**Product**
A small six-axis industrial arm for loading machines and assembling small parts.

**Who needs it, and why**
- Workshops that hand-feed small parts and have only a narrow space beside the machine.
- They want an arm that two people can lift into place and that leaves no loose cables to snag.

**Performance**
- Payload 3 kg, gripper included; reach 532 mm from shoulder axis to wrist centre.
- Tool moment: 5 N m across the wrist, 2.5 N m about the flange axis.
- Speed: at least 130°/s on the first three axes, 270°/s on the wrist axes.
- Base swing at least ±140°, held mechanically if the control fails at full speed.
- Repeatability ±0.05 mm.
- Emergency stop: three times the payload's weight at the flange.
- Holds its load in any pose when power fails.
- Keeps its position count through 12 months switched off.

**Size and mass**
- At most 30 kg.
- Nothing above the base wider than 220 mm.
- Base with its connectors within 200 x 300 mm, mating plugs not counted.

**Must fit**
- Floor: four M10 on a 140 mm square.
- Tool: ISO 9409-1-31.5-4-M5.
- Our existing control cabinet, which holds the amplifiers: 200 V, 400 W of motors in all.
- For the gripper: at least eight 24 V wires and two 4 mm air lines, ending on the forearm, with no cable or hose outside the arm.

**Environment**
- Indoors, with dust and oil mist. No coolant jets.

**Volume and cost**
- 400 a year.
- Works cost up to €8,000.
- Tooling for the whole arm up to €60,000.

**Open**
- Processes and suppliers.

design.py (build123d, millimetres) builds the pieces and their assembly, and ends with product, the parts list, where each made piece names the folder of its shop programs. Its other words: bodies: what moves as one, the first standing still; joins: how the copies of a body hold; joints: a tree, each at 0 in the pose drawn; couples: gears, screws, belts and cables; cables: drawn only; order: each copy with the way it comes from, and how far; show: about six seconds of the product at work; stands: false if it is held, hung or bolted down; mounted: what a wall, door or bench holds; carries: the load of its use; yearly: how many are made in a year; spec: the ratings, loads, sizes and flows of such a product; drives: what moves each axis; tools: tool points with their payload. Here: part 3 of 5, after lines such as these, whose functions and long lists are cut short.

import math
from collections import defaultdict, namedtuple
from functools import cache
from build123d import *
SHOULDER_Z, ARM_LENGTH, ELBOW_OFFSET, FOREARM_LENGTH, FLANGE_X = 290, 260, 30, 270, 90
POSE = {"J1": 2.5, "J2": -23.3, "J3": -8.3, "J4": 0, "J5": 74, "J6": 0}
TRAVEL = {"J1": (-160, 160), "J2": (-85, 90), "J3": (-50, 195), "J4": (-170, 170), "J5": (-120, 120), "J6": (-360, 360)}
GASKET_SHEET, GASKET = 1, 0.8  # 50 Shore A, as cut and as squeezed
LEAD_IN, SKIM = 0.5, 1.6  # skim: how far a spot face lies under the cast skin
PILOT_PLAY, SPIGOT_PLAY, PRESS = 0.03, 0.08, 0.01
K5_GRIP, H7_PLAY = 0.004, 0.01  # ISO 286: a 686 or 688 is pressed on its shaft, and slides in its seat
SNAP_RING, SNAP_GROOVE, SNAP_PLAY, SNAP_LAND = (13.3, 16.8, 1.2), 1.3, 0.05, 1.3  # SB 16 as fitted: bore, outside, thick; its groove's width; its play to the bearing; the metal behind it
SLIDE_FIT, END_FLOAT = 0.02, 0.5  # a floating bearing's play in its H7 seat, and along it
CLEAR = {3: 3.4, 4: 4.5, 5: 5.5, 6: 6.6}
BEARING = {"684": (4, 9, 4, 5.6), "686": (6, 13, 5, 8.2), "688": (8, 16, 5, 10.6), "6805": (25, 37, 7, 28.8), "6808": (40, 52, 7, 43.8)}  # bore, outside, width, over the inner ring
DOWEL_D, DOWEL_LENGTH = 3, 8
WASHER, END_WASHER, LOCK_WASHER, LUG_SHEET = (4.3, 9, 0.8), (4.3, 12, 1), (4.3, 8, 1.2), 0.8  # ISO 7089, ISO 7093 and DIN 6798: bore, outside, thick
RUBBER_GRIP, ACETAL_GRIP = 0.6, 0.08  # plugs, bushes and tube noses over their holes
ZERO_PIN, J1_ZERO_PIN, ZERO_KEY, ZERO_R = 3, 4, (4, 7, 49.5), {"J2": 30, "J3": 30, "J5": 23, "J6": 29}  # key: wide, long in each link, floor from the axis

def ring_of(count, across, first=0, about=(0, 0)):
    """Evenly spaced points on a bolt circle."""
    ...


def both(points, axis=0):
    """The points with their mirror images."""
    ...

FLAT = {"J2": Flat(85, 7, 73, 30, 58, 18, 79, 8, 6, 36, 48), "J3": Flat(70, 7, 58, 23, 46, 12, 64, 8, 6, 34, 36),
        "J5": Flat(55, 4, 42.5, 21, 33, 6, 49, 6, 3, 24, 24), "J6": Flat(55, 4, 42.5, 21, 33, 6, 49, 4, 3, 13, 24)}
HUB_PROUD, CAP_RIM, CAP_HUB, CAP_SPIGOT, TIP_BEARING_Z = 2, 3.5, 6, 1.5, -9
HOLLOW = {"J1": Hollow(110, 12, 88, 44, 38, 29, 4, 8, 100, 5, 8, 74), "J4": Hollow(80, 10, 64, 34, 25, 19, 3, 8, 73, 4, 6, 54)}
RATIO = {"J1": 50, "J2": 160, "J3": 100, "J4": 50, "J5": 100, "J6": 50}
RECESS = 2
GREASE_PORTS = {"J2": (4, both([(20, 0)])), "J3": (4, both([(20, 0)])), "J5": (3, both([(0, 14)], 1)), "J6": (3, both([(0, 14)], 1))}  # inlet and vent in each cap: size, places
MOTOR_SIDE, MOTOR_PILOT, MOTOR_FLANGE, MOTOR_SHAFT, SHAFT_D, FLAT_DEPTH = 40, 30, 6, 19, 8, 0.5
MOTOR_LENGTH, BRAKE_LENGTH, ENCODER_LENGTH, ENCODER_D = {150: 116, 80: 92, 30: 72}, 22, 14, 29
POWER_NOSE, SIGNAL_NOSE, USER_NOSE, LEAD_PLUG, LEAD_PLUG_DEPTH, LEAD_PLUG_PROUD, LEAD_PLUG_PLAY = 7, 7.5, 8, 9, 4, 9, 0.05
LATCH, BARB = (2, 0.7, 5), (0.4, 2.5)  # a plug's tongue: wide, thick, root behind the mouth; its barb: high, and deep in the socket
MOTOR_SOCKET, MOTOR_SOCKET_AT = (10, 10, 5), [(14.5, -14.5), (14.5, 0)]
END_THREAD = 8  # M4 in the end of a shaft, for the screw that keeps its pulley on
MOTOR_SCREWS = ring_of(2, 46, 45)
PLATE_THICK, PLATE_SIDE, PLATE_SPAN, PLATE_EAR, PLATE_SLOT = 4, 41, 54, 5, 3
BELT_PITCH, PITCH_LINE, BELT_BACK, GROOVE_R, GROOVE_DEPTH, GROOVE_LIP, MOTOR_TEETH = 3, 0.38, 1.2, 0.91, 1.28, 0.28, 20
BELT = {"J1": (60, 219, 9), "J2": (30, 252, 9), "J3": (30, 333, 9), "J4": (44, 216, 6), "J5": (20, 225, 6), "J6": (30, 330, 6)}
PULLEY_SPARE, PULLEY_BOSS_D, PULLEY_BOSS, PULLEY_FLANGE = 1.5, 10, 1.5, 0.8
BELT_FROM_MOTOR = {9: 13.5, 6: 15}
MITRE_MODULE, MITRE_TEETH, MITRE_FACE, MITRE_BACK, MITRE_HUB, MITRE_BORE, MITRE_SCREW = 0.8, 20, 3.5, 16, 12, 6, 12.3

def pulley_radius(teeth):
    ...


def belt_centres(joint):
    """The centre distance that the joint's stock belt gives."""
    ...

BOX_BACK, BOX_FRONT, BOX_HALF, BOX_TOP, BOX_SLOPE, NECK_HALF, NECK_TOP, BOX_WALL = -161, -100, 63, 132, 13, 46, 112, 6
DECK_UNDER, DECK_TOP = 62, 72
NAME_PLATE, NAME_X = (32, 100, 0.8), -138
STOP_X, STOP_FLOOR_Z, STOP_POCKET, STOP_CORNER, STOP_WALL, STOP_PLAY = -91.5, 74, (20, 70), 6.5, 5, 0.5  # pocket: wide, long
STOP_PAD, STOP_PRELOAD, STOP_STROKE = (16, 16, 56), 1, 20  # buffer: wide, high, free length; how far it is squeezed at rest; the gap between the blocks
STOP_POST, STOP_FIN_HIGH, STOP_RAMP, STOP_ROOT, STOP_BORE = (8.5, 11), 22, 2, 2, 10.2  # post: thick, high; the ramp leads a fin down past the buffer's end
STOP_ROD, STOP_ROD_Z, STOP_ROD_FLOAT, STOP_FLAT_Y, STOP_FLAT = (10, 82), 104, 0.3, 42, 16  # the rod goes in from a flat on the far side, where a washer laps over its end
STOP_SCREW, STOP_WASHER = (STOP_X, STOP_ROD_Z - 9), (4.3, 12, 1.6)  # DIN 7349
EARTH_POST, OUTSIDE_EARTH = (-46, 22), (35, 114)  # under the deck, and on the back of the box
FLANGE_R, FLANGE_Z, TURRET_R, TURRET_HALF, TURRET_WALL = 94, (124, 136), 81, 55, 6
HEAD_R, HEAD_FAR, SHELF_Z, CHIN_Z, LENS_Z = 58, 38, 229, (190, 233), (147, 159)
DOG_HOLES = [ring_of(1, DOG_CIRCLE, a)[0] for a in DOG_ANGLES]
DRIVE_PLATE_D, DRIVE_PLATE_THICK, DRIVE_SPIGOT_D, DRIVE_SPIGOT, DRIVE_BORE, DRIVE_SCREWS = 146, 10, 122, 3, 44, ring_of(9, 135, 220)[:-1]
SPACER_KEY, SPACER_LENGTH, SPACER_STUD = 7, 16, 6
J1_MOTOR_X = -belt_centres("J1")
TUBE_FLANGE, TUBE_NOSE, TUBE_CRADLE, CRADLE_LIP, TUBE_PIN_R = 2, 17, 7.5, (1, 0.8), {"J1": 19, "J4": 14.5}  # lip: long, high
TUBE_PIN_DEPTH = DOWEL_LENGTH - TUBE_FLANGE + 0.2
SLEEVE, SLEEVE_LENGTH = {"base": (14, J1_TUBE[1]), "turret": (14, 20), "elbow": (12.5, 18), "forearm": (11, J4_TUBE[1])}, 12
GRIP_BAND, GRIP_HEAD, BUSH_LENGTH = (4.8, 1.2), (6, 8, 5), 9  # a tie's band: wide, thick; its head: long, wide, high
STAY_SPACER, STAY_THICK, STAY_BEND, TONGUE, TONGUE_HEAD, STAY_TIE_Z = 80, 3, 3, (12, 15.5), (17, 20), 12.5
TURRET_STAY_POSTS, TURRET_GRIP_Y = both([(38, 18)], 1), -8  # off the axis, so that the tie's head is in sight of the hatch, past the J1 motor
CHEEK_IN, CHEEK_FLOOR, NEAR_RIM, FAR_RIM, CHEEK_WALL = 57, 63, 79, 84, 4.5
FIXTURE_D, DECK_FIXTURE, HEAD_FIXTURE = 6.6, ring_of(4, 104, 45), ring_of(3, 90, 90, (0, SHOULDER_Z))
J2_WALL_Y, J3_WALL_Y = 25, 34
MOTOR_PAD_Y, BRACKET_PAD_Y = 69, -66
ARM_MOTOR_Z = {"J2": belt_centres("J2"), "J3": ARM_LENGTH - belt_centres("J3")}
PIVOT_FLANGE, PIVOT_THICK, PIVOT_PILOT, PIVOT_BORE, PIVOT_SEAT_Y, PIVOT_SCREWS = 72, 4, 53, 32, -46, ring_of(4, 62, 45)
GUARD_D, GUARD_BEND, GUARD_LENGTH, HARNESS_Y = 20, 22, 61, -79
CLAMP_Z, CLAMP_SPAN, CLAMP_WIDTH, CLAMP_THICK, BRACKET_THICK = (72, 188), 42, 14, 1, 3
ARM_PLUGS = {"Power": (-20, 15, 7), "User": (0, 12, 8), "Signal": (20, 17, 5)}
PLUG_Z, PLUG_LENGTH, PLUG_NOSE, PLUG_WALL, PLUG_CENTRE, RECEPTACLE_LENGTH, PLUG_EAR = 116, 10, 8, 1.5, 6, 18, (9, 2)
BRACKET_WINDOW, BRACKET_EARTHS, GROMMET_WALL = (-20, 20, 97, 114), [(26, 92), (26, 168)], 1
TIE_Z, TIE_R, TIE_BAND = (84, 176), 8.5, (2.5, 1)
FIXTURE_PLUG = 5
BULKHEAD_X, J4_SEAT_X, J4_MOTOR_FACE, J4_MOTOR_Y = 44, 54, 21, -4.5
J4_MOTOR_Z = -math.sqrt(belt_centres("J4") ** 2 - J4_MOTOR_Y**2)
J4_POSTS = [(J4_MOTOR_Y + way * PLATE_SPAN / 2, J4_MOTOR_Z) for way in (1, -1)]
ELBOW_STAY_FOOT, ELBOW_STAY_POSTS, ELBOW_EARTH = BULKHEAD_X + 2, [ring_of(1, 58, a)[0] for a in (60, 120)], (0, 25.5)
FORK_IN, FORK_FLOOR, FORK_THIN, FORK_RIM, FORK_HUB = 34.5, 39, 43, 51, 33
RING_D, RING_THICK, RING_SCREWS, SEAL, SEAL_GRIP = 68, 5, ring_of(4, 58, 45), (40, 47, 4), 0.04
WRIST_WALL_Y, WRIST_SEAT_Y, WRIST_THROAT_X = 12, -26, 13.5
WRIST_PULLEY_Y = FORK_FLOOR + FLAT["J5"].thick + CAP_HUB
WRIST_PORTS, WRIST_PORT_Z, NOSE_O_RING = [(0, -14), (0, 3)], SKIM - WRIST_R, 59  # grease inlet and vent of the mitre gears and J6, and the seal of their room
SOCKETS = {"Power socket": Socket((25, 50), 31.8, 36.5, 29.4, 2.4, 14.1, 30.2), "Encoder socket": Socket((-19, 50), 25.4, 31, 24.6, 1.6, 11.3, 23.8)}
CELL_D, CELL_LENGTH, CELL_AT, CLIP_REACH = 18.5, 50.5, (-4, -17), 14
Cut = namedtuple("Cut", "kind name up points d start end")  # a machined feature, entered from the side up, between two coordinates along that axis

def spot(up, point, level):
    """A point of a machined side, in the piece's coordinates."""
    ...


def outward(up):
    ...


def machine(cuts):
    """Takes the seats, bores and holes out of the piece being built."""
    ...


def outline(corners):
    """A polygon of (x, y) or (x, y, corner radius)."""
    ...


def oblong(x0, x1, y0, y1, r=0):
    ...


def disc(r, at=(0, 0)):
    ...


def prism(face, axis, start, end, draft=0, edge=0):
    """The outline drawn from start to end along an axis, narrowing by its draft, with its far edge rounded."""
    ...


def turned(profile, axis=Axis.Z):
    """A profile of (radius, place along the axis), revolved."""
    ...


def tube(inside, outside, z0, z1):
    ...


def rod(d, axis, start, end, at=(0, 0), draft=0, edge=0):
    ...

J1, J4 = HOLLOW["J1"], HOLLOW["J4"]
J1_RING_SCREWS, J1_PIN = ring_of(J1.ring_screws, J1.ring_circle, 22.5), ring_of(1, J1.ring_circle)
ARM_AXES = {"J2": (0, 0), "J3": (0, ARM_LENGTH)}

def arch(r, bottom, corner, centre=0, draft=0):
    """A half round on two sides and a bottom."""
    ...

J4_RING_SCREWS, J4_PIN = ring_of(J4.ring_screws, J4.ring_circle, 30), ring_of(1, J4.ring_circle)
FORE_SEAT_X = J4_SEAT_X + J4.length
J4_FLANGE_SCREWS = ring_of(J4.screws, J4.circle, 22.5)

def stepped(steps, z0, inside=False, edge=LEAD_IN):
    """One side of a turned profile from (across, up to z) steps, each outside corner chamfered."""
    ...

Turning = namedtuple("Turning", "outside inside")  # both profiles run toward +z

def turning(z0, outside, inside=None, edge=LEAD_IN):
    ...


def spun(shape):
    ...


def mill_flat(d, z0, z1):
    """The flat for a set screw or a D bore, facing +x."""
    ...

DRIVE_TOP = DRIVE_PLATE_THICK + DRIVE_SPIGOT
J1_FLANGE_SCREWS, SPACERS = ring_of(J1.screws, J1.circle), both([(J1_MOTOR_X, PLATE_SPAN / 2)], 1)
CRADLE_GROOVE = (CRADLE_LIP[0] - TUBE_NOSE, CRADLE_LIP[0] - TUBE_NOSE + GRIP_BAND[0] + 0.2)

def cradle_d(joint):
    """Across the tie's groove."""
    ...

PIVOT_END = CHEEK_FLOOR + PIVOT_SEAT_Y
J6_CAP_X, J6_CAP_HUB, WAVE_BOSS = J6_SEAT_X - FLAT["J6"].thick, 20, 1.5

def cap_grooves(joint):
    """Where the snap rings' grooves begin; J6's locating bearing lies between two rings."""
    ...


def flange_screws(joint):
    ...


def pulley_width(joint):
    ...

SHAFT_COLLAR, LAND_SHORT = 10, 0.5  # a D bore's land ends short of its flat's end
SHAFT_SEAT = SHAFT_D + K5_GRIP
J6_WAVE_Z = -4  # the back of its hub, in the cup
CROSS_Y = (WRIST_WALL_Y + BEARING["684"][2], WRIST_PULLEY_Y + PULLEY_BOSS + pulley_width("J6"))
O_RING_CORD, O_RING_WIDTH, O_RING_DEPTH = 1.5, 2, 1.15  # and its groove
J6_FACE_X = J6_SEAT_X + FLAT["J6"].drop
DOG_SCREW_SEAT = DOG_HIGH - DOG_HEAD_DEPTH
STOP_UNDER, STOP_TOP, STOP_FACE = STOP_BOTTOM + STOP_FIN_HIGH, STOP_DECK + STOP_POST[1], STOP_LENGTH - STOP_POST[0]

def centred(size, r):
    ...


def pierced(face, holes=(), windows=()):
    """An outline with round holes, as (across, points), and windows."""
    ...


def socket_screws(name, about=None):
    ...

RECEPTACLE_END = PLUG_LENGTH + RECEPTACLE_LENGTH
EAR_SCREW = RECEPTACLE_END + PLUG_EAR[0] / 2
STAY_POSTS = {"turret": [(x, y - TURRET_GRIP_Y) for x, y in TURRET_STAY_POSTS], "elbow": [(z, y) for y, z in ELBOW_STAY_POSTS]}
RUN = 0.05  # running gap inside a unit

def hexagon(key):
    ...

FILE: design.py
def make_washer(bore, outside, thick):
    return tube(bore, outside, 0, thick)


def make_snap_ring():
    bore, outside, thick = SNAP_RING
    with BuildPart() as part:
        add(tube(bore, outside, 0, thick))
        extrude(oblong(0, outside, -1.7, 1.7), thick, mode=Mode.SUBTRACT)
    return part.part


def make_stop_pad():
    with BuildPart() as part:
        extrude(centred(STOP_PAD, 0.5), STOP_PAD[2])
    return part.part


def make_stop_rod():
    return spun(turning(-STOP_ROD[1], [(STOP_ROD[0] - H7_PLAY, 0)]))


def make_hole_plug():
    return spun(turning(-FIXTURE_PLUG, [(FIXTURE_D + RUBBER_GRIP, 0)]))


def make_harness_bush(bore, seat, length=SLEEVE_LENGTH):
    """Slit along one side, which is left out"""
    return spun(turning(0, [(seat + RUBBER_GRIP, length)], [(bore, length)]))


def make_window_grommet():
    """Its lips are left out"""
    x0, x1, y0, y1 = BRACKET_WINDOW
    with BuildPart() as part:
        for inset, mode in ((-RUBBER_GRIP / 2, Mode.ADD), (GROMMET_WALL, Mode.SUBTRACT)):
            add(prism(oblong(x0 + inset, x1 - inset, y0 + inset, y1 - inset, 3 - inset), "Z", -0.5, BRACKET_THICK + 0.5), mode=mode)
    return part.part


def make_cable_tie():
    """Round the harness, which lies along y, and through the bracket under z = 0; its head is left out"""
    wide, thick = TIE_BAND
    with BuildPart() as part:
        for grow, mode in ((thick, Mode.ADD), (0, Mode.SUBTRACT)):
            add(prism(arch(TIE_R + grow, -BRACKET_THICK - grow, 0.2 + grow, GUARD_D / 2), "Y", -wide / 2, wide / 2), mode=mode)
    return part.part


def grip_loop(body, grow):
    """The way of a tie over its sleeve, and round the cradle or tongue that lies toward +x."""
    r = SLEEVE[body][1] / 2
    corner = Vector(r + STAY_THICK, TONGUE[0] / 2) if body in STAY_POSTS else Vector(0, cradle_d("J1" if body == "base" else "J4") / 2)
    x, y = ring_of(1, 2 * r, math.degrees(math.atan2(corner.Y, corner.X) + math.acos(r / corner.length)))[0]
    with BuildSketch() as sketch:
        with BuildLine():
            ThreePointArc((x, y), (-r, 0), (x, -y))
            Line((x, -y), (corner.X, -corner.Y))
            if body in STAY_POSTS:
                Line((corner.X, -corner.Y), corner)
            else:
                ThreePointArc((0, -corner.Y), (corner.Y, 0), corner)
            Line(corner, (x, y))
        make_face()
        if grow:
            offset(amount=grow)
    return sketch.face()


def make_grip_tie(body):
    """Drawn tight, 0.3 into its sleeve, with its head toward -y."""
    (wide, thick), (long, across, high) = GRIP_BAND, GRIP_HEAD
    inside = grip_loop(body, 0)
    flank = inside.bounding_box().min.Y
    with BuildPart() as part:
        add([prism(grip_loop(body, thick), "Z", -wide / 2, wide / 2), prism(oblong(-long, 0, flank - high, flank + thick, 1), "Z", -wide / 2, across - wide / 2)])
        add(prism(inside, "Z", -across, across), mode=Mode.SUBTRACT)
    return part.part


def make_dowel():
    return spun(turning(0, [(DOWEL_D + PRESS, DOWEL_LENGTH)], edge=0.3))


def make_spacer(size, key, length, stud):
    with BuildPart() as part:
        extrude(hexagon(key), length)
        extrude(disc(size / 2), -stud)
        machine([Cut("drill", "", "+Z", [(0, 0)], size, length, length - spacer_thread(length))])
    return part.part


def spacer_thread(length):
    return min(9, length - 1.5)


def make_inner_ring(name):
    bore, _, width, over = BEARING[name]
    return tube(bore, over, 0, width)


def make_outer_ring(name):
    _, outside, width, over = BEARING[name]
    return spun(Turning(stepped([(outside, width)], 0, edge=0.3), [(over / 2 + RUN, 0), (over / 2 + RUN, width)]))


def ball_row(name, grow=0):
    """The balls and their cage, drawn as one band"""
    _, _, width, over = BEARING[name]
    return tube(over - 1, over + 4 + 2 * grow, width / 2 - 1.5 - grow, width / 2 + 1.5 + grow)


def make_pivot_inner_ring():
    ring = make_inner_ring("6808")
    with BuildPart() as part:
        add([ring, ball_row("6808")])
    return part.part


def make_pivot_outer_ring():
    with BuildPart() as part:
        add(make_outer_ring("6808"))
        add(ball_row("6808", RUN), mode=Mode.SUBTRACT)
    return part.part


def cap_o_ring(joint):
    return FLAT[joint].hub + 4


def make_o_ring(bore):
    with BuildPart() as part:
        Torus((bore + O_RING_CORD) / 2, O_RING_CORD / 2)
    return part.part


def make_lip_seal():
    """Drawn as pressed in; free, its rubber case is 0.25 over the bore"""
    shaft_d, outside, width = SEAL
    return turned([((outside + SEAL_GRIP) / 2, 0), ((outside + SEAL_GRIP) / 2, width), (shaft_d / 2 + 0.7, width), (shaft_d / 2 - 0.15, 1.2), (shaft_d / 2 + 0.9, 0.6), (shaft_d / 2 + 1.6, width - 1), (outside / 2 - 1, width - 1), (outside / 2 - 1, 0)])


def make_circular_spline(joint):
    """The fixed part of a flat reducer: z = 0 is the face under its flange, the input is toward +z."""
    u = FLAT[joint]
    r, low, race = u.hub / 2 + RUN, HUB_PROUD - u.drop, 5 - u.drop
    with BuildPart() as part:
        add(turned([(r, low), ((u.body - PILOT_PLAY) / 2 - 0.4, low), ((u.body - PILOT_PLAY) / 2, low + 0.4), ((u.body - PILOT_PLAY) / 2, 0), (u.flange / 2, 0), (u.flange / 2, u.thick), (u.hub / 2 + 1, u.thick),
                    (u.hub / 2 + 1, u.thick - CAP_SPIGOT - 0.2), (r, u.thick - CAP_SPIGOT - 0.2), (r, race + 6 + RUN), (r + 2.5, race + 6 + RUN), (r + 2.5, race - RUN), (r, race - RUN)]))
        add(tube(cap_o_ring(joint), cap_o_ring(joint) + 2 * O_RING_WIDTH, u.thick - O_RING_DEPTH, u.thick), mode=Mode.SUBTRACT)
        machine([Cut("drill", "", "+Z", flange_screws(joint), CLEAR[3], u.thick, 0)])
    return part.part


def output_screws(joint):
    return ring_of(FLAT[joint].out_screws, FLAT[joint].out_circle, 180 / FLAT[joint].out_screws)


OUTPUT_THREAD = {3: 8, 6: 11}


def make_flexspline(joint):
    """The cup with its output hub and the crossed-roller race; the input shaft's tip bearing floats in the hub."""
    u, (_, outside, width, _) = FLAT[joint], BEARING["686"]
    r, race, floor = u.hub / 2, 5 - u.drop, OUTPUT_THREAD[u.out_size] + 1.5 - u.drop
    top, seat, mouth = TIP_BEARING_Z + width + END_FLOAT, outside + H7_PLAY, TIP_BEARING_Z - END_FLOAT
    centre = [(0, floor), (0, -u.drop)] if joint == "J6" else [(9, floor), (9, top + 1), (seat / 2 - 1, top + 1), (seat / 2 - 1, top), (seat / 2, top), (seat / 2, mouth), (seat / 2 + 0.5, mouth - 0.5), (seat / 2 + 0.5, -u.drop)]
    pilot = r - PILOT_PLAY / 2
    with BuildPart() as part:
        add(turned([(pilot - 0.3, -u.drop), (pilot, 0.3 - u.drop), (pilot, race), (r + 2.5, race), (r + 2.5, race + 6), (r, race + 6), (r, u.thick - 2), (r - 1, u.thick - 2), (r - 1, floor), *centre]))
        machine([Cut("drill", "", "-Z", output_screws(joint), u.out_size, -u.drop, OUTPUT_THREAD[u.out_size] - u.drop), Cut("drill", "", "-Z", ring_of(1, u.pin_circle, 180), DOWEL_D + 0.03, -u.drop, 5 - u.drop)])
    return part.part


def d_land(z0, z1):
    """Makes a round bore a D, for a shaft's flat."""
    add(prism(oblong(SHAFT_D / 2 - FLAT_DEPTH + 0.01, SHAFT_D / 2 + 0.5, -2.1, 2.1), "Z", z0, z1))


def make_wave_generator(joint):
    u, bore, back = FLAT[joint], SHAFT_SEAT - PRESS, J6_WAVE_Z if joint == "J6" else -1
    with BuildPart() as part:
        add(tube(bore, u.hub - 2 - 2 * RUN, -1, u.thick - 2))
        if joint == "J6":
            add([tube(bore, 14, back, -1), tube(bore, SHAFT_COLLAR, u.thick - 2, u.thick - 2 + WAVE_BOSS)])
        d_land(back, u.thick - 2 - LAND_SHORT)
    return part.part


def cup_radius(joint):
    return HOLLOW[joint].ring_circle / 2 - 6.5


def make_hollow_flexspline(joint):
    """The hat with the outer race and flange of a hollow reducer: z = 0 is its mounting face."""
    u, cup = HOLLOW[joint], cup_radius(joint)
    r, rim = u.ring / 2 + RUN, (u.flange - PILOT_PLAY) / 2
    with BuildPart() as part:
        add(turned([(u.shaft / 2 + RUN, 0), (rim - 0.4, 0), (rim, -0.4), (rim, -u.thick), (r, -u.thick), (r, 3 - u.thick - RUN), (r + 2, 3 - u.thick - RUN), (r + 2, -3 + RUN), (cup + 1, -3 + RUN),
                    (cup + 1, 8 - u.length), (cup, 8 - u.length), (cup, -3), (u.shaft / 2 + RUN, -3)]))
        machine([Cut("drill", "", "+Z", ring_of(u.screws, u.circle), CLEAR[u.size], 0, -u.thick)])
    return part.part


def hollow_ring_screws(joint):
    return {"J1": J1_RING_SCREWS, "J4": J4_RING_SCREWS}[joint]


def make_hollow_spline(joint):
    u, cup = HOLLOW[joint], cup_radius(joint)
    r = (u.ring - PILOT_PLAY) / 2
    with BuildPart() as part:
        add(turned([(u.shaft / 2 + RUN, -u.length), (r - 0.4, -u.length), (r, 0.4 - u.length), (r, 3 - u.thick), (u.ring / 2 + 2, 3 - u.thick), (u.ring / 2 + 2, -3), (cup + 1 + RUN, -3), (cup + 1 + RUN, 7 - u.length), (u.shaft / 2 + RUN, 7 - u.length)]))
        machine([Cut("drill", "", "-Z", hollow_ring_screws(joint), u.ring_size, -u.length, 12 - u.length), Cut("drill", "", "-Z", ring_of(1, u.ring_circle), DOWEL_D + 0.03, -u.length, 5 - u.length)])
    return part.part


J1_FACE_Z = DECK_TOP + J1.length
J1_MOTOR_Z = FLANGE_Z[0] + DRIVE_SPIGOT + SPACER_LENGTH + PLATE_THICK
HOLLOW_BELT = {"J1": J1_MOTOR_Z - BELT_FROM_MOTOR[9] - J1_FACE_Z, "J4": J4_MOTOR_FACE + BELT_FROM_MOTOR[6] - FORE_SEAT_X}


def make_hollow_wave_generator(joint):
    u, belt, half = HOLLOW[joint], HOLLOW_BELT[joint], pulley_width(joint) / 2 + 0.5
    with BuildPart() as part:
        add(tube(u.bore, u.shaft - 0.02, min(0.5 - u.length, belt - half), max(-0.5, belt + half)))
        add(tube(u.bore, 2 * (cup_radius(joint) - RUN), 7 + RUN - u.length, 17 - u.length))
        mill_flat(u.shaft, belt - 3, belt + 3)
    return part.part


def motor_section():
    """The frame's square, notched for the key at its two screws."""
    half = MOTOR_SIDE / 2
    with BuildSketch() as sketch:
        RectangleRounded(MOTOR_SIDE, MOTOR_SIDE, 3)
        with Locations((half, half), (-half, -half)):
            RectangleRounded(16, 16, 4, mode=Mode.SUBTRACT)
    return sketch.face()


def stator_end(watts):
    return ENCODER_LENGTH + BRAKE_LENGTH - MOTOR_LENGTH[watts]


def motor_sockets(watts):
    """The mouths of the power and the signal socket, side by side behind the brake, each looking along its z."""
    return [Plane((*point, stator_end(watts) - BRAKE_LENGTH - MOTOR_SOCKET[2]), x_dir=(-1, 0, 0), z_dir=(0, 0, -1)).location for point in MOTOR_SOCKET_AT]


def plug_nose(wide, high):
    """Keyed by one cut corner."""
    x, y = wide / 2, high / 2
    return outline([(-x, -y), (x, -y), (x, y - 1.5), (x - 1.5, y), (-x, y)])


def round_nose(d):
    """Keyed by a flat."""
    return (disc(d / 2) & oblong(-d, d / 2 - FLAT_DEPTH, -d, d)).face()


def latching_plug(nose, body):
    """z = 0 is its socket's mouth. A tongue in its side carries the barb, and is pressed in to part it."""
    (wide, thick, root), (high, deep), edge = LATCH, BARB, nose.bounding_box().min.X
    out, back = edge + 0.2, edge + 0.2 + thick
    with BuildPart() as part:
        add([prism(nose, "Z", 0, -LEAD_PLUG_DEPTH), prism(body, "Z", 0, LEAD_PLUG_PROUD, edge=0.5)])
        add(prism(oblong(-LEAD_PLUG, back + high + 0.2, -wide / 2 - 0.4, wide / 2 + 0.4), "Z", -LEAD_PLUG_DEPTH, root), mode=Mode.SUBTRACT)
        add(prism(outline([(back, root), (out, root), (out, -deep), (edge - high, -deep), (out, -LEAD_PLUG_DEPTH), (back, -LEAD_PLUG_DEPTH)]), "Y", -wide / 2, wide / 2))
    return part.part


def make_lead_plug():
    return latching_plug(plug_nose(POWER_NOSE, POWER_NOSE), centred((LEAD_PLUG, LEAD_PLUG), 2))


def make_round_plug(d):
    return latching_plug(round_nose(d), disc(LEAD_PLUG / 2))


def plug_room(mouth, nose):
    """Takes the room for a plug's nose and barb out of the socket being built."""
    play, half = LEAD_PLUG_PLAY, LATCH[0] / 2 + LEAD_PLUG_PLAY
    catch = oblong(nose.bounding_box().min.X - BARB[0] - play, 0, -half, half)
    add([mouth * prism(Face(nose.outer_wire().offset_2d(play, Kind.INTERSECTION)), "Z", 0, -LEAD_PLUG_DEPTH), mouth * prism(catch, "Z", play - BARB[1], -LEAD_PLUG_DEPTH)], mode=Mode.SUBTRACT)


def motor_socket(watts, which, nose):
    mouth = motor_sockets(watts)[which]
    add(mouth * prism(centred(MOTOR_SOCKET, 1), "Z", 0, -MOTOR_SOCKET[2]))
    plug_room(mouth, nose)


ROTOR_D = 20


def make_motor_stator(watts):
    end = stator_end(watts)
    with BuildPart() as part:
        extrude(centred((MOTOR_SIDE, MOTOR_SIDE), 2), -MOTOR_FLANGE)
        add(prism(motor_section(), "Z", -MOTOR_FLANGE, end))
        extrude(disc(MOTOR_PILOT / 2), 2.5)
        machine([Cut("drill", "", "+Z", MOTOR_SCREWS, CLEAR[4], 0, -MOTOR_FLANGE), Cut("drill", "", "+Z", [(0, 0)], SHAFT_D + 2 * RUN, 3, end),
                 Cut("drill", "", "+Z", [(0, 0)], ROTOR_D + 0.6, RUN - MOTOR_FLANGE, end + 4 - RUN)])
    return part.part


def make_motor_rotor(watts):
    with BuildPart() as part:
        add(spun(turning(6 - MOTOR_LENGTH[watts], [(SHAFT_D - 0.01, stator_end(watts) + 4), (ROTOR_D, -MOTOR_FLANGE), (SHAFT_D - 0.01, MOTOR_SHAFT)], edge=0.3)))
        mill_flat(SHAFT_D, BELT_FROM_MOTOR[9] - motor_pulley_half(9) - PULLEY_FLANGE, MOTOR_SHAFT + 1)
        if watts > 30:
            machine([Cut("drill", "", "+Z", [(0, 0)], 4, MOTOR_SHAFT, MOTOR_SHAFT - END_THREAD)])
    return part.part


def make_motor_brake(watts):
    end = stator_end(watts)
    with BuildPart() as part:
        add(prism(motor_section(), "Z", end, end - BRAKE_LENGTH))
        motor_socket(watts, 0, plug_nose(POWER_NOSE, POWER_NOSE))
        machine([Cut("drill", "", "+Z", [(0, 0)], SHAFT_D + 2 * RUN, end, end - BRAKE_LENGTH)])
        add(rod(ENCODER_D + 0.2, "Z", end - BRAKE_LENGTH, -MOTOR_LENGTH[watts]), mode=Mode.SUBTRACT)
    return part.part


def make_motor_encoder(watts):
    """Its cap has a flat beside the plugs."""
    start = ENCODER_LENGTH - MOTOR_LENGTH[watts]
    with BuildPart() as part:
        add(rod(ENCODER_D, "Z", start, -MOTOR_LENGTH[watts], edge=2))
        add(prism(oblong(MOTOR_SOCKET_AT[1][0] - MOTOR_SOCKET[0] / 2, 20, -20, 20), "Z", start - MOTOR_SOCKET[2], -MOTOR_LENGTH[watts]), mode=Mode.SUBTRACT)
        motor_socket(watts, 1, round_nose(SIGNAL_NOSE))
        machine([Cut("drill", "", "+Z", [(0, 0)], SHAFT_D + 2 * RUN, start, start - 9)])
    return part.part


def toothed(teeth):
    """HTD 3M grooves, with rounded lips."""
    r = pulley_radius(teeth)
    with BuildSketch() as sketch:
        Circle(r)
        with Locations(ring_of(teeth, 2 * (r - GROOVE_DEPTH + GROOVE_R), 360 / teeth / 2)):
            Circle(GROOVE_R, mode=Mode.SUBTRACT)
        fillet(sketch.vertices().filter_by(lambda v: abs(math.hypot(v.X, v.Y) - r) < 1e-4 and abs(v.Y) > 1e-4), GROOVE_LIP)
    return sketch.face()


def motor_pulley_half(belt_width):
    return belt_width / 2 + 0.5


def make_motor_pulley(belt_width):
    half, r = motor_pulley_half(belt_width), pulley_radius(MOTOR_TEETH)
    with BuildPart() as part:
        extrude(toothed(MOTOR_TEETH), half, both=True)
        add([rod(2 * r + 4, "Z", way * half, way * (half + PULLEY_FLANGE)) for way in (1, -1)])
        machine([Cut("drill", "", "+Z", [(0, 0)], SHAFT_D, half + 1, -half - 1)])
        d_land(-half - PULLEY_FLANGE, half + PULLEY_FLANGE)
        machine([Cut("drill", "", "+X", [(0, 0)], 3, r, 0)])
    return part.part


def pulley_bore(joint):
    return HOLLOW[joint].shaft if joint in HOLLOW else SHAFT_D


def make_driven_pulley(joint):
    """On a solid shaft it has a D bore, and a boss that bears on the bearing's inner ring."""
    teeth, width, bore = BELT[joint][0], pulley_width(joint), pulley_bore(joint)
    with BuildPart() as part:
        extrude(toothed(teeth), width, dir=(0, 0, 1))
        if joint not in HOLLOW:
            extrude(disc(PULLEY_BOSS_D / 2), -PULLEY_BOSS)
        machine([Cut("seat", "", "-Z", [(0, 0)], bore, -PULLEY_BOSS * (joint not in HOLLOW), width)])
        if joint not in HOLLOW:
            d_land(2 - PULLEY_BOSS + LAND_SHORT, width)
        machine([Cut("drill", "", "+X", [(0, width / 2)], 3, pulley_radius(teeth), bore / 2 - 1)])
    return part.part


def make_belt(joint):
    """From the driven pulley at the origin to the motor on +x; its teeth are left off"""
    teeth, _, width = BELT[joint]
    apart, big, small = belt_centres(joint), pulley_radius(teeth), pulley_radius(MOTOR_TEETH)
    lean = math.asin((big - small) / apart)
    with BuildPart() as part:
        with BuildSketch():
            for grow, mode in ((BELT_BACK, Mode.ADD), (0, Mode.SUBTRACT)):
                a, b = ((x + (r + grow) * math.sin(lean), (r + grow) * math.cos(lean)) for x, r in ((0, big), (apart, small)))
                with BuildLine():
                    ThreePointArc(a, (-big - grow, 0), (a[0], -a[1]))
                    Line((a[0], -a[1]), (b[0], -b[1]))
                    ThreePointArc((b[0], -b[1]), (apart + small + grow, 0), b)
                    Line(b, a)
                make_face(mode=mode)
        extrude(amount=width / 2, both=True)
    return part.part

def make_mitre_gear(turn):
    """Straight bevel teeth that run toward the origin; turn is the first gap's angle from the set screw."""
    m, r = MITRE_MODULE, MITRE_MODULE * MITRE_TEETH / 2
    cone = r * math.sqrt(2)
    toe = 1 - MITRE_FACE / cone
    heel = lambda rise, across=0: Vector(r + rise / math.sqrt(2), across, r - rise / math.sqrt(2))
    involute = lambda a: math.tan(a) - a
    base = cone * math.cos(math.radians(20))
    half_gap = lambda rise: (cone + rise) * ((math.pi * m / 4 + 0.04) / cone - involute(math.radians(20)) + involute(math.acos(min(1, base / (cone + rise)))))
    flank = [(rise * m, half_gap(rise * m)) for rise in (-1.25, -0.6, 0, 0.55, 1.3)]
    corners = [heel(rise, half) for rise, half in flank] + [heel(rise, -half) for rise, half in flank[::-1]]
    gap = Solid.make_loft([Wire.make_polygon([p * f for p in corners]) for f in (0.55, 1.2)], ruled=True)
    tip, root = heel(m), heel(-2.2 * m)
    with BuildPart() as part:
        add(turned([(MITRE_BORE / 2, root.Z * toe), (root.X * toe, root.Z * toe), (tip.X * toe, tip.Z * toe), (tip.X, tip.Z), (root.X, root.Z), (MITRE_HUB / 2, root.Z), (MITRE_HUB / 2, MITRE_BACK - 0.6),
                    (PULLEY_BOSS_D / 2, MITRE_BACK - 0.6), (PULLEY_BOSS_D / 2, MITRE_BACK), (MITRE_BORE / 2, MITRE_BACK)]))
        add([gap.rotate(Axis.Z, turn + 360 * k / MITRE_TEETH) for k in range(MITRE_TEETH)], mode=Mode.SUBTRACT)
        machine([Cut("drill", "", "+X", [(0, MITRE_SCREW)], 3, MITRE_HUB / 2, 0)])
    return part.part


def make_cable_guard():
    """A close-wound spring, drawn as a bent tube"""
    with BuildPart() as part:
        with BuildLine(Plane.YZ) as path:
            RadiusArc((0, 0), (-GUARD_BEND, GUARD_BEND), GUARD_BEND)
            Line((-GUARD_BEND, GUARD_BEND), (-GUARD_BEND, GUARD_BEND + GUARD_LENGTH))
        with BuildSketch(Plane.XZ):
            Circle(GUARD_D / 2)
            Circle(GUARD_D / 2 - 1, mode=Mode.SUBTRACT)
        sweep(path=path.line)
    return part.part


def make_harness_socket(kind):
    """The screwed half of a flat plug pair, lying on z = 0, with its ear under the leads."""
    _, wide, high = ARM_PLUGS[kind]
    half = wide / 2 + PLUG_WALL
    with BuildPart() as part:
        add(prism(oblong(-half, half, PLUG_LENGTH, RECEPTACLE_END, 1), "Z", 0, PLUG_CENTRE + high / 2 + PLUG_WALL))
        add(prism(centred((8, PLUG_EAR[0]), 0).moved(Pos(0, EAR_SCREW)), "Z", 0, PLUG_EAR[1]))
        add(prism(Pos(0, PLUG_CENTRE) * plug_nose(wide, high), "Y", PLUG_LENGTH, PLUG_LENGTH + PLUG_NOSE), mode=Mode.SUBTRACT)
        machine([Cut("drill", "", "+Z", [(0, EAR_SCREW)], CLEAR[3], PLUG_EAR[1], 0)])
    return part.part


def make_harness_plug(kind):
    _, wide, high = ARM_PLUGS[kind]
    half, top = wide / 2 + PLUG_WALL, PLUG_CENTRE + high / 2 + PLUG_WALL
    with BuildPart() as part:
        add(prism(oblong(-half, half, 0, PLUG_LENGTH, 1), "Z", 2 * PLUG_CENTRE - top, top))
        add(prism(Pos(0, PLUG_CENTRE) * plug_nose(wide, high), "Y", PLUG_LENGTH, PLUG_LENGTH + PLUG_NOSE))
        add(prism(oblong(-2, 2, 3, PLUG_LENGTH + 4), "Z", top, top + 1.2))
    return part.part


SOCKET_BACK, BAYONET_PIN = 12, (2, 1.2, 2.5)  # pin: across, proud of the shell, behind its mouth


def make_panel_socket(name):
    """A keyed socket with three bayonet pins; its square flange stands on z = 0, and its back reaches down through the plate."""
    socket, (pin, proud, behind) = SOCKETS[name], BAYONET_PIN
    r, mouth = socket.shell / 2, socket.thick + socket.front
    with BuildPart() as part:
        extrude(centred((socket.flange, socket.flange), 3), socket.thick)
        add([rod(socket.shell, "Z", 0, mouth), rod(socket.back, "Z", 0, -SOCKET_BACK)])
        with PolarLocations(0, 3, 90):
            add(rod(pin, "X", r - 1, r + proud, (0, mouth - behind)))
        machine([Cut("drill", "", "+Z", [(0, 0)], socket.shell - 3, mouth, mouth - 9), Cut("drill", "", "+Z", socket_screws(name, (0, 0)), CLEAR[3], socket.thick, 0)])
        add(prism(oblong(-1, 1, r - 3, r - 1), "Z", mouth - 9, mouth - 1))
    return part.part


USER_BACK, AIR_BACK = 9, 10


def user_mouth():
    return Plane((0, 0, -USER_BACK), x_dir=(1, 0, 0), z_dir=(0, 0, -1)).location


def make_user_socket():
    """Its back takes the harness' user plug."""
    with BuildPart() as part:
        extrude(hexagon(14), 3.5)
        add(spun(turning(-USER_BACK, [(10, -5), (12, 15)])))
        machine([Cut("drill", "", "+Z", [(0, 0)], 8.5, 15, 7)])
        add(prism(oblong(-0.7, 0.7, 3.2, 4.5), "Z", 7, 14))
        plug_room(user_mouth(), round_nose(USER_NOSE))
    return part.part


def make_air_fitting():
    """Push-in for 4 mm tube outside; inside, a barb for its 2.5 mm bore."""
    with BuildPart() as part:
        extrude(hexagon(9), 5)
        add(spun(turning(-AIR_BACK, [(3, -4), (5, 0), (8.5, 16), (6.5, 17.5), (9, 19.5)], edge=0.3)))
        machine([Cut("drill", "", "+Z", [(0, 0)], 4.1, 20, 5), Cut("drill", "", "+Z", [(0, 0)], 2, 5, -AIR_BACK)])
    return part.part


def make_cell():
    return spun(turning(-CELL_LENGTH / 2, [(CELL_D, CELL_LENGTH / 2)]))


def make_cell_clip():
    """A P-clip round the cell, which lies along x."""
    r, reach = CELL_D / 2, CLIP_REACH
    with BuildPart() as part:
        add(rod(CELL_D + 2, "X", -5, 5, (0, r + 1)))
        add(prism(oblong(-5, 5, -reach - 4.5, 0), "Z", 0, 2))
        add(rod(CELL_D, "X", -6, 6, (0, r + 1)), mode=Mode.SUBTRACT)
        machine([Cut("drill", "", "+Z", [(0, -reach)], CLEAR[3], 2, 0)])
    return part.part


def make_earth_lug():
    with BuildPart() as part:
        add(prism(pierced(oblong(-4, 10, -4, 4, 3), [(4.3, [(0, 0)])]), "Z", 0, LUG_SHEET))
        add(rod(4, "X", 6, 13, (0, 2)))
    return part.part


# ================================================================ where every copy stands, on which body, and the order in which it goes in
X, Y, Z = Vector(1, 0, 0), Vector(0, 1, 0), Vector(0, 0, 1)
FRAME = {"base": Location(), "turret": Rot(0, 0, POSE["J1"])}
FRAME["arm"] = FRAME["turret"] * Pos(0, 0, SHOULDER_Z) * Rot(0, POSE["J2"], 0)
FRAME["elbow"] = FRAME["arm"] * Pos(0, 0, ARM_LENGTH) * Rot(0, -POSE["J3"], 0) * Pos(0, 0, ELBOW_OFFSET)
FRAME["forearm"] = FRAME["elbow"] * Rot(POSE["J4"], 0, 0)
FRAME["wrist"] = FRAME["forearm"] * Pos(FOREARM_LENGTH, 0, 0) * Rot(0, POSE["J5"], 0)
FRAME["flange"] = FRAME["wrist"] * Rot(POSE["J6"], 0, 0)
BASE, TURRET, ARM, ELBOW, FOREARM, WRIST, FLANGE = FRAME.values()

places, bodies, joins, joints, couples, motors, lugs, grips = defaultdict(list), defaultdict(list), [], [], [], {}, {}, {}


def at(frame, point, z=Z, x=X):
    return frame * Plane(point, x_dir=x, z_dir=z).location


def where(frame, point=(0, 0, 0)):
    return [round(v, 4) for v in (frame * Pos(Vector(point))).position]


def way(frame, direction=Z):
    return [round(v, 6) for v in (frame * Pos(Vector(direction))).position - frame.position]


def put(piece, body, place):
    places[piece].append(place)
    bodies[body].append(name := f"{piece}-{len(places[piece])}")
    return name


def step(names, frame=None, direction=Z, travel=20):
    """One step of the order: these copies come in along a direction of the frame."""
    names = [names] if isinstance(names, str) else names
    return {"put": names} if frame is None else {"put": names, "from": way(frame, direction), "travel": travel}


def group(name, steps, frame, direction, travel):
    return [{"group": name, "steps": steps}, step("@" + name, frame, direction, travel)]


def screws(piece, body, face, points, level=0):
    """Screws whose heads bear at this level of a frame and look along its z. Cap screws are class 12.9, tightened in aluminium as for 8.8 less a tenth; all but the earth screws go in with thread locker."""
    length = float(piece.rpartition("x")[2])
    return step([put(piece, body, face * Pos(*p, level)) for p in points], face, Z, length + 2)


def under(frame, level):
    """The frame turned over about its x, at a level of its z."""
    return frame * Pos(0, 0, level) * Rot(180, 0, 0)


def mirrored(points):
    return [(u, -v) for u, v in points]


def across(frame, up, level):
    """A frame on a machined side, and how that side's points lie in it."""
    plane = Plane(spot(up, (0, 0), level), x_dir=Y if up[1] == "X" else X, z_dir=outward(up))
    return frame * plane.location, lambda points: [tuple(plane.to_local_coords(spot(up, p, level)))[:2] for p in points]


def side_screws(piece, body, frame, up, level, points):
    face, local = across(frame, up, level)
    return screws(piece, body, face, local(points))


def bearing(name, place, shaft_copy, shaft_body, seat_copy, seat_body):
    """Sealed both sides. One ring is pressed; the other, which is given no shaft or seat to grip, slides."""
    rings = [put(f"Bearing {name} inner ring", shaft_body, place), put(f"Bearing {name} outer ring", seat_body, place)]
    joins.extend([ring, on, "press"] for ring, on in zip(rings, (shaft_copy, seat_copy)) if on)
    return rings


def dowel(link, body, face, point, travel=10):
    """A dowel that stands 4 out of a link's face, 3 where its hole is 5 deep, or 1.8 in a cable tube's flange."""
    name = put("Dowel 3x8", body, face * Pos(*point, 0))
    joins.append([name, link, "press"])
    return step(name, face, Z, travel)


def set_screw(length, body, place, shaft_d, z):
    """On the flat that faces +x, with thread locker."""
    seat = at(place, (shaft_d / 2 - FLAT_DEPTH + length, 0, z), X, Z)
    return step(put(f"Set screw M3x{length}", body, seat), seat, Z, 16)


def end_screw(body, face):
    """Keeps a pulley on its shaft, whatever the set screw does: J2 and J3 hang on their brakes through these pulleys."""
    return [step(put("Large washer M4", body, face), face, Z, 5), screws("Button screw M4x8", body, face, [(0, 0)], END_WASHER[2])]


def hinge(name, on, frame, point, axis):
    joints.append({"name": name, "type": "hinge", "on": on, "moves": name, "at": where(frame, point), "axis": way(frame, axis)})


AXES = {"J1": ("base", "turret", (0, 0, 0), Z), "J2": ("turret", "arm", (0, 0, 0), Y), "J3": ("arm", "elbow", (0, 0, -ELBOW_OFFSET), -Y),
        "J4": ("elbow", "forearm", (J4_SEAT_X, 0, 0), X), "J5": ("forearm", "wrist", (0, 0, 0), Y), "J6": ("wrist", "flange", (J6_FACE_X, 0, 0), X)}
for joint, (on, moves, point, axis) in AXES.items():
    point = (0, 0, J1_FACE_Z) if joint == "J1" else point
    joints.append({"name": joint, "type": "hinge", "on": on, "moves": moves, "at": where(FRAME[moves], point), "axis": way(FRAME[moves], axis), "range": [round(end - POSE[joint], 1) for end in TRAVEL[joint]]})


def motor(joint, watts, body, face, turn=0):
    """A servo motor on its plate, with its pulley: the steps that build it on the bench."""
    rotor, case, width = joint + " rotor", face * Rot(0, 0, turn), BELT[joint][2]
    parts = [put(f"Motor {watts} W {part}", rotor if part == "rotor" else body, case) for part in ("stator", "rotor", "brake", "encoder")]
    pulley = put(f"Motor pulley {width} mm", rotor, case * Pos(0, 0, BELT_FROM_MOTOR[width]))
    mouths = [case * mouth for mouth in motor_sockets(watts)]
    plugs = [put(piece, body, mouth) for piece, mouth in zip(("Lead plug", "Signal plug"), mouths)]
    joins.extend([plug, part, "snap"] for plug, part in zip(plugs, parts[2:]))
    motors[joint] = {"by": parts[:2], "pulley": pulley, "plugs": [mouth * Pos(0, 0, LEAD_PLUG_PROUD) for mouth in mouths], "plug in": step(plugs, mouths[0], Z, 16)}
    hinge(rotor, body, face, (0, 0, 0), Z)
    keeper = end_screw(rotor, case * Pos(0, 0, BELT_FROM_MOTOR[width] + motor_pulley_half(width) + PULLEY_FLANGE)) if joint in ARM_AXES else []
    return [step(put("Motor plate", body, face)), step(parts, face, -Z, MOTOR_SHAFT + 3), screws("Screw M4x10", body, under(case, -MOTOR_FLANGE), mirrored(MOTOR_SCREWS)),
            step(pulley, face, Z, 14), set_screw(4, rotor, case, SHAFT_D, BELT_FROM_MOTOR[width]), *keeper]


def belt(joint, body, place, pulley, driven):
    """It goes on while the motor's plate is still loose. The motor is drawn away with a spring balance, and the plate's screws are tightened."""
    name = put(joint + " belt", body, place)
    couples.append({"follows": joint + " rotor", "drive": driven, "between": [motors[joint]["pulley"], pulley], "belt": name})
    return {"put": [name], "in_place": "wound"}  # a closed belt, slid slack onto the flangeless pulley


def reduces(joint, ratio, wave, spline, carrier, frame):
    hinge(joint + " input", carrier, frame, (0, 0, 0), Z)
    same = Vector(way(frame)).dot(Vector(way(FRAME[AXES[joint][1]], AXES[joint][3])))
    couples.append({"follows": joint + " input", "drive": joint, "ratio": round(ratio * same), "between": [wave, spline], "unit": True})


def flat_reducer(joint, carrier, output, seat, ratio):
    """The three parts of a flat unit, its O-ring, and the cap that lies on it."""
    u = FLAT[joint]
    parts = [put(f"{joint} circular spline", carrier, seat), put(f"{joint} flexspline", output, seat), put(f"{joint} wave generator", joint + " input", seat)]
    reduces(joint, ratio, parts[2], parts[1], carrier, seat)
    seal = put(f"O-ring {cap_o_ring(joint)}x{O_RING_CORD}", carrier, seat * Pos(0, 0, u.thick - O_RING_DEPTH / 2))
    return parts, seal, put(f"{joint} input cap", carrier, seat * Pos(0, 0, u.thick))


def wave_generator(spindle, generator, frame):
    """Pressed home on its shaft on the bench; only then is it slid into the cup."""
    joins.append([generator, spindle, "press"])
    return step(generator, frame, -Z, 16)


def snap_ring(body, seat_copy, place, direction, travel):
    """It is pushed in through a thin sleeve, and springs into its groove."""
    name = put("Snap ring", body, place)
    joins.append([name, seat_copy, "snap"])
    return step(name, place, direction, travel)


def belted_reducer(joint, carrier, output, seat, ratio, shaft_piece, pulley_piece):
    """A flat unit with its input shaft and pulley, built and greased on the bench. The 688 in the cap locates the shaft, and the 686 floats; each is pressed on by its inner ring."""
    u, spins, (port, ports) = FLAT[joint], joint + " input", GREASE_PORTS[joint]
    parts, seal, cap = flat_reducer(joint, carrier, output, seat, ratio)
    spindle, low = put(shaft_piece, spins, seat), u.thick + CAP_HUB + PULLEY_BOSS
    pulley = put(pulley_piece, spins, seat * Pos(0, 0, low))
    tip = bearing("686", seat * Pos(0, 0, TIP_BEARING_Z), spindle, spins, None, output)
    top = bearing("688", seat * Pos(0, 0, u.thick + CAP_HUB - BEARING["688"][2]), spindle, spins, None, carrier)
    keeper = end_screw(spins, seat * Pos(0, 0, low + pulley_width(joint))) if joint in ARM_AXES else []
    in_cap = [step(cap), step(top, seat, -Z, 10), snap_ring(carrier, cap, seat * Pos(0, 0, u.thick + cap_grooves(joint)[0]), -Z, 5), step(spindle, seat, -Z, 24), wave_generator(spindle, parts[2], seat)]
    return pulley, [step(parts[:2]), step(seal, seat, Z, 30), *group(joint + " input", in_cap, seat, Z, 22), step(tip, seat, -Z, u.drop), screws(f"Port plug M{port}x4", carrier, seat, ports, u.thick + CAP_RIM),
                    step(pulley, seat, Z, 16), set_screw(4, spins, seat, SHAFT_D, low + pulley_width(joint) / 2), *keeper]


def hollow_reducer(joint, flange_body, ring_body, carrier, face, ratio):
    spins, z = joint + " input", HOLLOW_BELT[joint]
    parts = [put(f"{joint} flexspline", flange_body, face * Rot(0, 0, 22.5 * (joint == "J4"))), put(f"{joint} circular spline", ring_body, face * Rot(0, 0, -POSE[joint])), put(f"{joint} wave generator", spins, face)]
    reduces(joint, ratio, parts[2], parts[0], carrier, face)
    pulley = put(f"{joint} pulley", spins, face * Pos(0, 0, z - pulley_width(joint) / 2))
    return parts, pulley, [step(pulley, face, Z * math.copysign(1, z), 20), set_screw(4, spins, face, HOLLOW[joint].shaft, z)]


def rubber(piece, link, body, mouths, travel):
    """Plugs or a bush, pushed into a link against the z of each mouth."""
    names = [put(piece, body, mouth) for mouth in mouths]
    joins.extend([name, link, "press"] for name in names)
    return step(names, mouths[0], Z, travel)


def earth_stud(name, body, face, length=6, start=(0, 0, 10)):
    """The lug points along the face's x, and comes in from start."""
    lugs[name] = body, face
    way_in = face, Vector(start).normalized(), round(Vector(start).length)
    return [step(put("Earth lug", body, face), *way_in), step(put("Lock washer M4", body, face * Pos(0, 0, LUG_SHEET)), *way_in),
            screws(f"Button screw M4x{length}", body, face, [(0, 0)], LUG_SHEET + LOCK_WASHER[2])]


def stay(body, foot, travel):
    """Two long spacers on a face, and on them the stay with its tongue."""
    face, posts = foot * Pos(0, 0, STAY_SPACER), STAY_POSTS[body]
    name = put(f"{body.capitalize()} stay", body, face)
    grips[body] = name, face * Pos(0, 0, STAY_TIE_Z)
    return [step([put(f"Spacer M4x{STAY_SPACER}", body, foot * Pos(*p, 0)) for p in posts], foot, Z, travel), step(name, foot, Z, 40), screws("Screw M4x10", body, face, posts, STAY_THICK)]


def cable_tube(joint, link, body, place, travel):
    name = put(joint + " cable tube", body, place)
    joins.append([name, link, "press"])
    grips[body] = name, under(place, sum(CRADLE_GROOVE) / 2)
    return [dowel(link, body, place * Pos(0, 0, -TUBE_PIN_DEPTH), (TUBE_PIN_R[joint], 0), travel), step(name, place, Z, travel)]


def grip(body, sleeve_piece, path=((0, 0, SLEEVE_LENGTH + 1),)):
    """The sleeve is laid round the leads, which are left dry there, and slid to its place; the tie is pulled to 110 N."""
    anchor, place = grips[body]
    start = -SLEEVE_LENGTH / 2 if body in STAY_POSTS else GRIP_BAND[0] / 2 + LEAD_IN - SLEEVE_LENGTH
    sleeve, tie = put(sleeve_piece, body, place * Pos(0, 0, start)), put(f"{body.capitalize()} tie", body, place)
    joins.extend([tie, other, "tie"] for other in (sleeve, anchor))
    return [{"put": [sleeve], "path": [way(place, move) for move in path]}, {"put": [tie], "in_place": "tied"}]


def user_socket(body, place):
    socket, plug = put("User socket", body, place), put("User plug", body, place * user_mouth())
    joins.append([plug, socket, "snap"])
    return [step(socket, place, Z, 15), step(plug, place, -Z, 10)]


def cover(piece, gasket, screw, body, rim, points, thick):
    return [step(put(gasket, body, rim), rim, Z, 40), step(put(piece, body, rim * Pos(0, 0, GASKET)), rim, Z, 40), screws(screw, body, rim, points, GASKET + thick)]


# ---- base, with the J1 drive in the turret
base, turret = put("Base", "base", BASE), put("Turret", "turret", TURRET)
name_plate = put("Name plate", "base", Pos(NAME_X, 0, BOX_TOP))
joins.append([name_plate, base, "glue"])
stop_ends = [Pos(STOP_X, 0, STOP_ROD_Z) * Rot(0, 0, turn) * Pos(0, -STOP_POCKET[1] / 2, 0) for turn in (0, 180)]
stop_blocks = [put("Stop block", "base", end) for end in stop_ends]
stop_pad = put("Stop pad", "base", at(BASE, (STOP_X, -STOP_PAD[2] / 2, STOP_ROD_Z + STOP_UNDER - STOP_FIN_HIGH / 2), Y))
joins.append([stop_pad, stop_blocks[0], "glue"])  # polyurethane adhesive on primed faces
stop_rod, stop_washer = (at(BASE, (x, STOP_FLAT_Y, z), Y) for x, z in ((STOP_X, STOP_ROD_Z), STOP_SCREW))
order = [step(base), step(name_plate, BASE, Z, 10), *group("stop block", [step(stop_blocks[0]), step(stop_pad, BASE, Y, 25)], BASE, Z, 60), step(stop_blocks[1], BASE, Z, 60),
         step(put("Stop rod", "base", stop_rod), stop_rod, Z, 90), step(put("Heavy washer M4", "base", stop_washer), stop_washer, Z, 10),
         screws("Button screw M4x8", "base", stop_washer, [(0, 0)], STOP_WASHER[2]),
         rubber("Hole plug", base, "base", [Pos(*p, DECK_TOP + RECESS) for p in DECK_FIXTURE], 55),
         dowel(base, "base", Pos(0, 0, DECK_TOP - 5), J1_PIN[0], 65), *cable_tube("J1", base, "base", Pos(0, 0, DECK_TOP - TUBE_FLANGE), 80)]

plate_z = FLANGE_Z[0] - DRIVE_PLATE_THICK
j1_face = TURRET * Pos(0, 0, J1_FACE_Z)
j1_parts, j1_pulley, j1_pulley_steps = hollow_reducer("J1", "turret", "base", "turret", j1_face, -RATIO["J1"] - 1)
j1_motor = at(TURRET, (J1_MOTOR_X, 0, J1_MOTOR_Z), -Z, Y)
# The J1 and J4 belts lie round their large pulleys first; the motor dips its pulley into the wide part of the loop, and slides out to its place.
j1_drive = [step(put("Drive plate", "turret", TURRET * Pos(0, 0, plate_z))), step(j1_parts, TURRET, -Z, 30),
            screws("Screw M4x20", "turret", under(j1_face, -J1.thick), J1_FLANGE_SCREWS), *j1_pulley_steps,
            step([put("Spacer M4x16", "turret", TURRET * Pos(*p, plate_z + DRIVE_TOP)) for p in SPACERS], TURRET, Z, 20),
            {"group": "J1 motor", "steps": motor("J1", 80, "turret", j1_motor, 90)}, belt("J1", "turret", at(j1_face, (0, 0, HOLLOW_BELT["J1"]), Z, -X), j1_pulley, "J1 input"),
            {"put": ["@J1 motor"], "path": [way(TURRET, move) for move in ((5.5, 0, 0), (0, 0, 30))]}, screws("Screw M4x10", "turret", TURRET, SPACERS, J1_MOTOR_Z), motors["J1"]["plug in"],
            *stay("turret", TURRET * Pos(0, TURRET_GRIP_Y, plate_z + DRIVE_TOP), 20)]
dog = under(TURRET * Pos(*DOG_HOLES[0], 0), FLANGE_Z[0])
j2_output = at(TURRET, (0, CHEEK_FLOOR - FLAT["J2"].drop, SHOULDER_Z), Y)
order += group("turret", [step(turret), *group("J1 drive", j1_drive, TURRET, -Z, 125), screws("Screw M5x20", "turret", under(TURRET, plate_z), DRIVE_SCREWS),
                          step(put("Stop dog", "turret", dog), dog, Z, 60), screws("Screw M5x14", "turret", dog, [(0, 0)], DOG_SCREW_SEAT),
                          *(rubber("Hole plug", turret, "turret", [at(TURRET, (x, y, z), Y * math.copysign(1, y)) for x, z in HEAD_FIXTURE], 10) for y in (-TURRET_HALF, HEAD_FAR)),
                          dowel(turret, "turret", j2_output * Pos(0, 0, -4), (-FLAT["J2"].pin_circle / 2, 0), 30)], BASE, Z, 80)
earth_post = at(BASE, (*EARTH_POST, DECK_UNDER), -Z, -X)
order += [screws("Screw M5x20", "base", under(BASE, DECK_UNDER), J1_RING_SCREWS), step(put("Spacer M4x16", "base", earth_post), earth_post, Z, 10)]

# ---- lower arm and elbow housing, each on a flat reducer and a hollow pivot
arm, elbow = put("Lower arm", "arm", ARM), put("Elbow housing", "elbow", ELBOW)
j3_output = at(ELBOW, (0, CHEEK_FLOOR - FLAT["J3"].drop, -ELBOW_OFFSET), Y)
pulleys = {}


def arm_joint(joint, body, output, wall, ratio):
    u, z = FLAT[joint], ARM_AXES[joint][1]
    seat, outside = at(ARM, (0, CHEEK_FLOOR, z), Y), at(ARM, (0, -CHEEK_FLOOR, z), Y)
    pulleys[joint], bench = belted_reducer(joint, "arm", body, seat, ratio, "Arm input shaft", "Arm pulley")
    places[f"{joint} flexspline"][0] = output * Pos(0, 0, u.drop)
    pivot = put("Hollow pivot", "arm", outside)
    support = bearing("6808", outside * Pos(0, 0, PIVOT_END - BEARING["6808"][2]), pivot, "arm", None, body)
    return [*group(joint + " reducer", bench, ARM, Y, 60), screws("Screw M3x16", "arm", seat, flange_screws(joint), u.thick + CAP_RIM),
            screws(f"Screw M{u.out_size}x16", body, under(output, wall - CHEEK_FLOOR + u.drop), output_screws(joint)),
            *group(joint + " pivot", [step(pivot), step(support, outside, Z, 10)], ARM, -Y, 40), screws("Screw M4x10", "arm", under(outside, -PIVOT_THICK), PIVOT_SCREWS),
            screws("Port plug M4x4", "arm", under(outside, -PIVOT_THICK), [(ZERO_R[joint], 0)])]


order += [step(arm, ARM, Z, 140), *arm_joint("J2", "turret", j2_output, J2_WALL_Y, RATIO["J2"])]
order += group("elbow", [step(elbow), dowel(elbow, "elbow", j3_output * Pos(0, 0, -4), (-FLAT["J3"].pin_circle / 2, 0), 25),
                         dowel(elbow, "elbow", at(ELBOW, (J4_SEAT_X - 4, 0, 0), X, Y), J4_PIN[0], 25)], ARM, Z, 160)
order += arm_joint("J3", "elbow", j3_output, J3_WALL_Y, -RATIO["J3"])
for joint, watts, toward, turn in (("J2", 150, Z, -90), ("J3", 80, -Z, 90)):
    face = at(ARM, (0, MOTOR_PAD_Y, ARM_MOTOR_Z[joint]), Y)
    order += [*group(joint + " motor", motor(joint, watts, "arm", face, turn), ARM, Y, MOTOR_LENGTH[watts] + 25),
              belt(joint, "arm", at(ARM, (0, MOTOR_PAD_Y + BELT_FROM_MOTOR[9], ARM_AXES[joint][1]), Y, toward), pulleys[joint], joint + " input"),
              screws("Screw M4x12", "arm", face, both([(PLATE_SPAN / 2, 0)]), PLATE_THICK), motors[joint]["plug in"]]

# ---- forearm on the hollow J4 reducer
forearm = put("Forearm", "forearm", FOREARM)
j4_face = at(FOREARM, (FORE_SEAT_X, 0, 0), X, Y)
j4_parts, j4_pulley, j4_pulley_steps = hollow_reducer("J4", "forearm", "elbow", "elbow", j4_face, -RATIO["J4"])
order += group("forearm", [step(forearm), *cable_tube("J4", forearm, "forearm", at(FOREARM, (FORE_SEAT_X + TUBE_FLANGE, 0, 0), -X, -Z), 40), step(j4_parts, FOREARM, -X, 65),
                           screws("Screw M3x16", "forearm", under(j4_face, -J4.thick), J4_FLANGE_SCREWS), *j4_pulley_steps], ELBOW, X, 50)
j4_motor = at(ELBOW, (J4_MOTOR_FACE, J4_MOTOR_Y, J4_MOTOR_Z), X, Y)
order += [side_screws("Screw M4x16", "elbow", ELBOW, "-X", BULKHEAD_X + 2, J4_RING_SCREWS), {"group": "J4 motor", "steps": motor("J4", 30, "elbow", j4_motor, 90)},
          belt("J4", "elbow", at(ELBOW, (J4_MOTOR_FACE + BELT_FROM_MOTOR[6], 0, 0), X, (0, J4_MOTOR_Y, J4_MOTOR_Z)), j4_pulley, "J4 input"),
          {"put": ["@J4 motor"], "path": [way(ELBOW, move) for move in ((0, 0, 17), (-110, 0, 0))]},
          {**side_screws("Screw M4x10", "elbow", ELBOW, "-X", J4_MOTOR_FACE, J4_POSTS), "travel": 105}, motors["J4"]["plug in"],
          *stay("elbow", at(ELBOW, (ELBOW_STAY_FOOT, 0, 0), -X, Z), 115)]

# ---- wrist: J5 reducer on the far side, pivot and cross shaft on the near side, nose with the J6 reducer in front
wrist = put("Wrist body", "wrist", WRIST)
j5_seat, j5_output = at(FOREARM, (FOREARM_LENGTH, FORK_FLOOR, 0), Y), at(WRIST, (0, FORK_FLOOR - FLAT["J5"].drop, 0), Y)
j5_pulley, j5_bench = belted_reducer("J5", "forearm", "wrist", j5_seat, -RATIO["J5"], "J5 input shaft", "J5 pulley")
places["J5 flexspline"][0] = j5_output * Pos(0, 0, FLAT["J5"].drop)
cross, near = at(WRIST, (0, 0, 0), -Y), at(FOREARM, (FOREARM_LENGTH, -FORK_FLOOR, 0), Y)

cross_shaft, wrist_pivot = put("Cross shaft", "J6 cross shaft", cross), put("Wrist pivot", "forearm", near)
cross_gear, j6_pulley = put("Driving mitre gear", "J6 cross shaft", cross), put("J6 pulley", "J6 cross shaft", cross * Pos(0, 0, WRIST_PULLEY_Y + PULLEY_BOSS))
# Bending J5 rolls one mitre gear round the other, and the controller turns the J6 motor to make up for it; here the cross shaft rides on the wrist
hinge("J6 cross shaft", "wrist", cross, (0, 0, -WRIST_WALL_Y), Z)
order += group("wrist body", [step(wrist), dowel(wrist, "wrist", j5_output * Pos(0, 0, -4), (-FLAT["J5"].pin_circle / 2, 0), 25),
                              step(bearing("684", cross * Pos(0, 0, -CROSS_Y[0]), None, "J6 cross shaft", wrist, "wrist"), cross, Z, 55),
                              side_screws("Port plug M4x4", "wrist", WRIST, "-Z", WRIST_PORT_Z, WRIST_PORTS)], FOREARM, X, 100)
order += [*group("J5 reducer", j5_bench, FOREARM, Y, 40), screws("Screw M3x12", "forearm", j5_seat, flange_screws("J5"), FLAT["J5"].thick + CAP_RIM),
          screws("Screw M3x12", "wrist", under(j5_output, WRIST_WALL_Y - FORK_FLOOR + FLAT["J5"].drop), output_screws("J5"))]
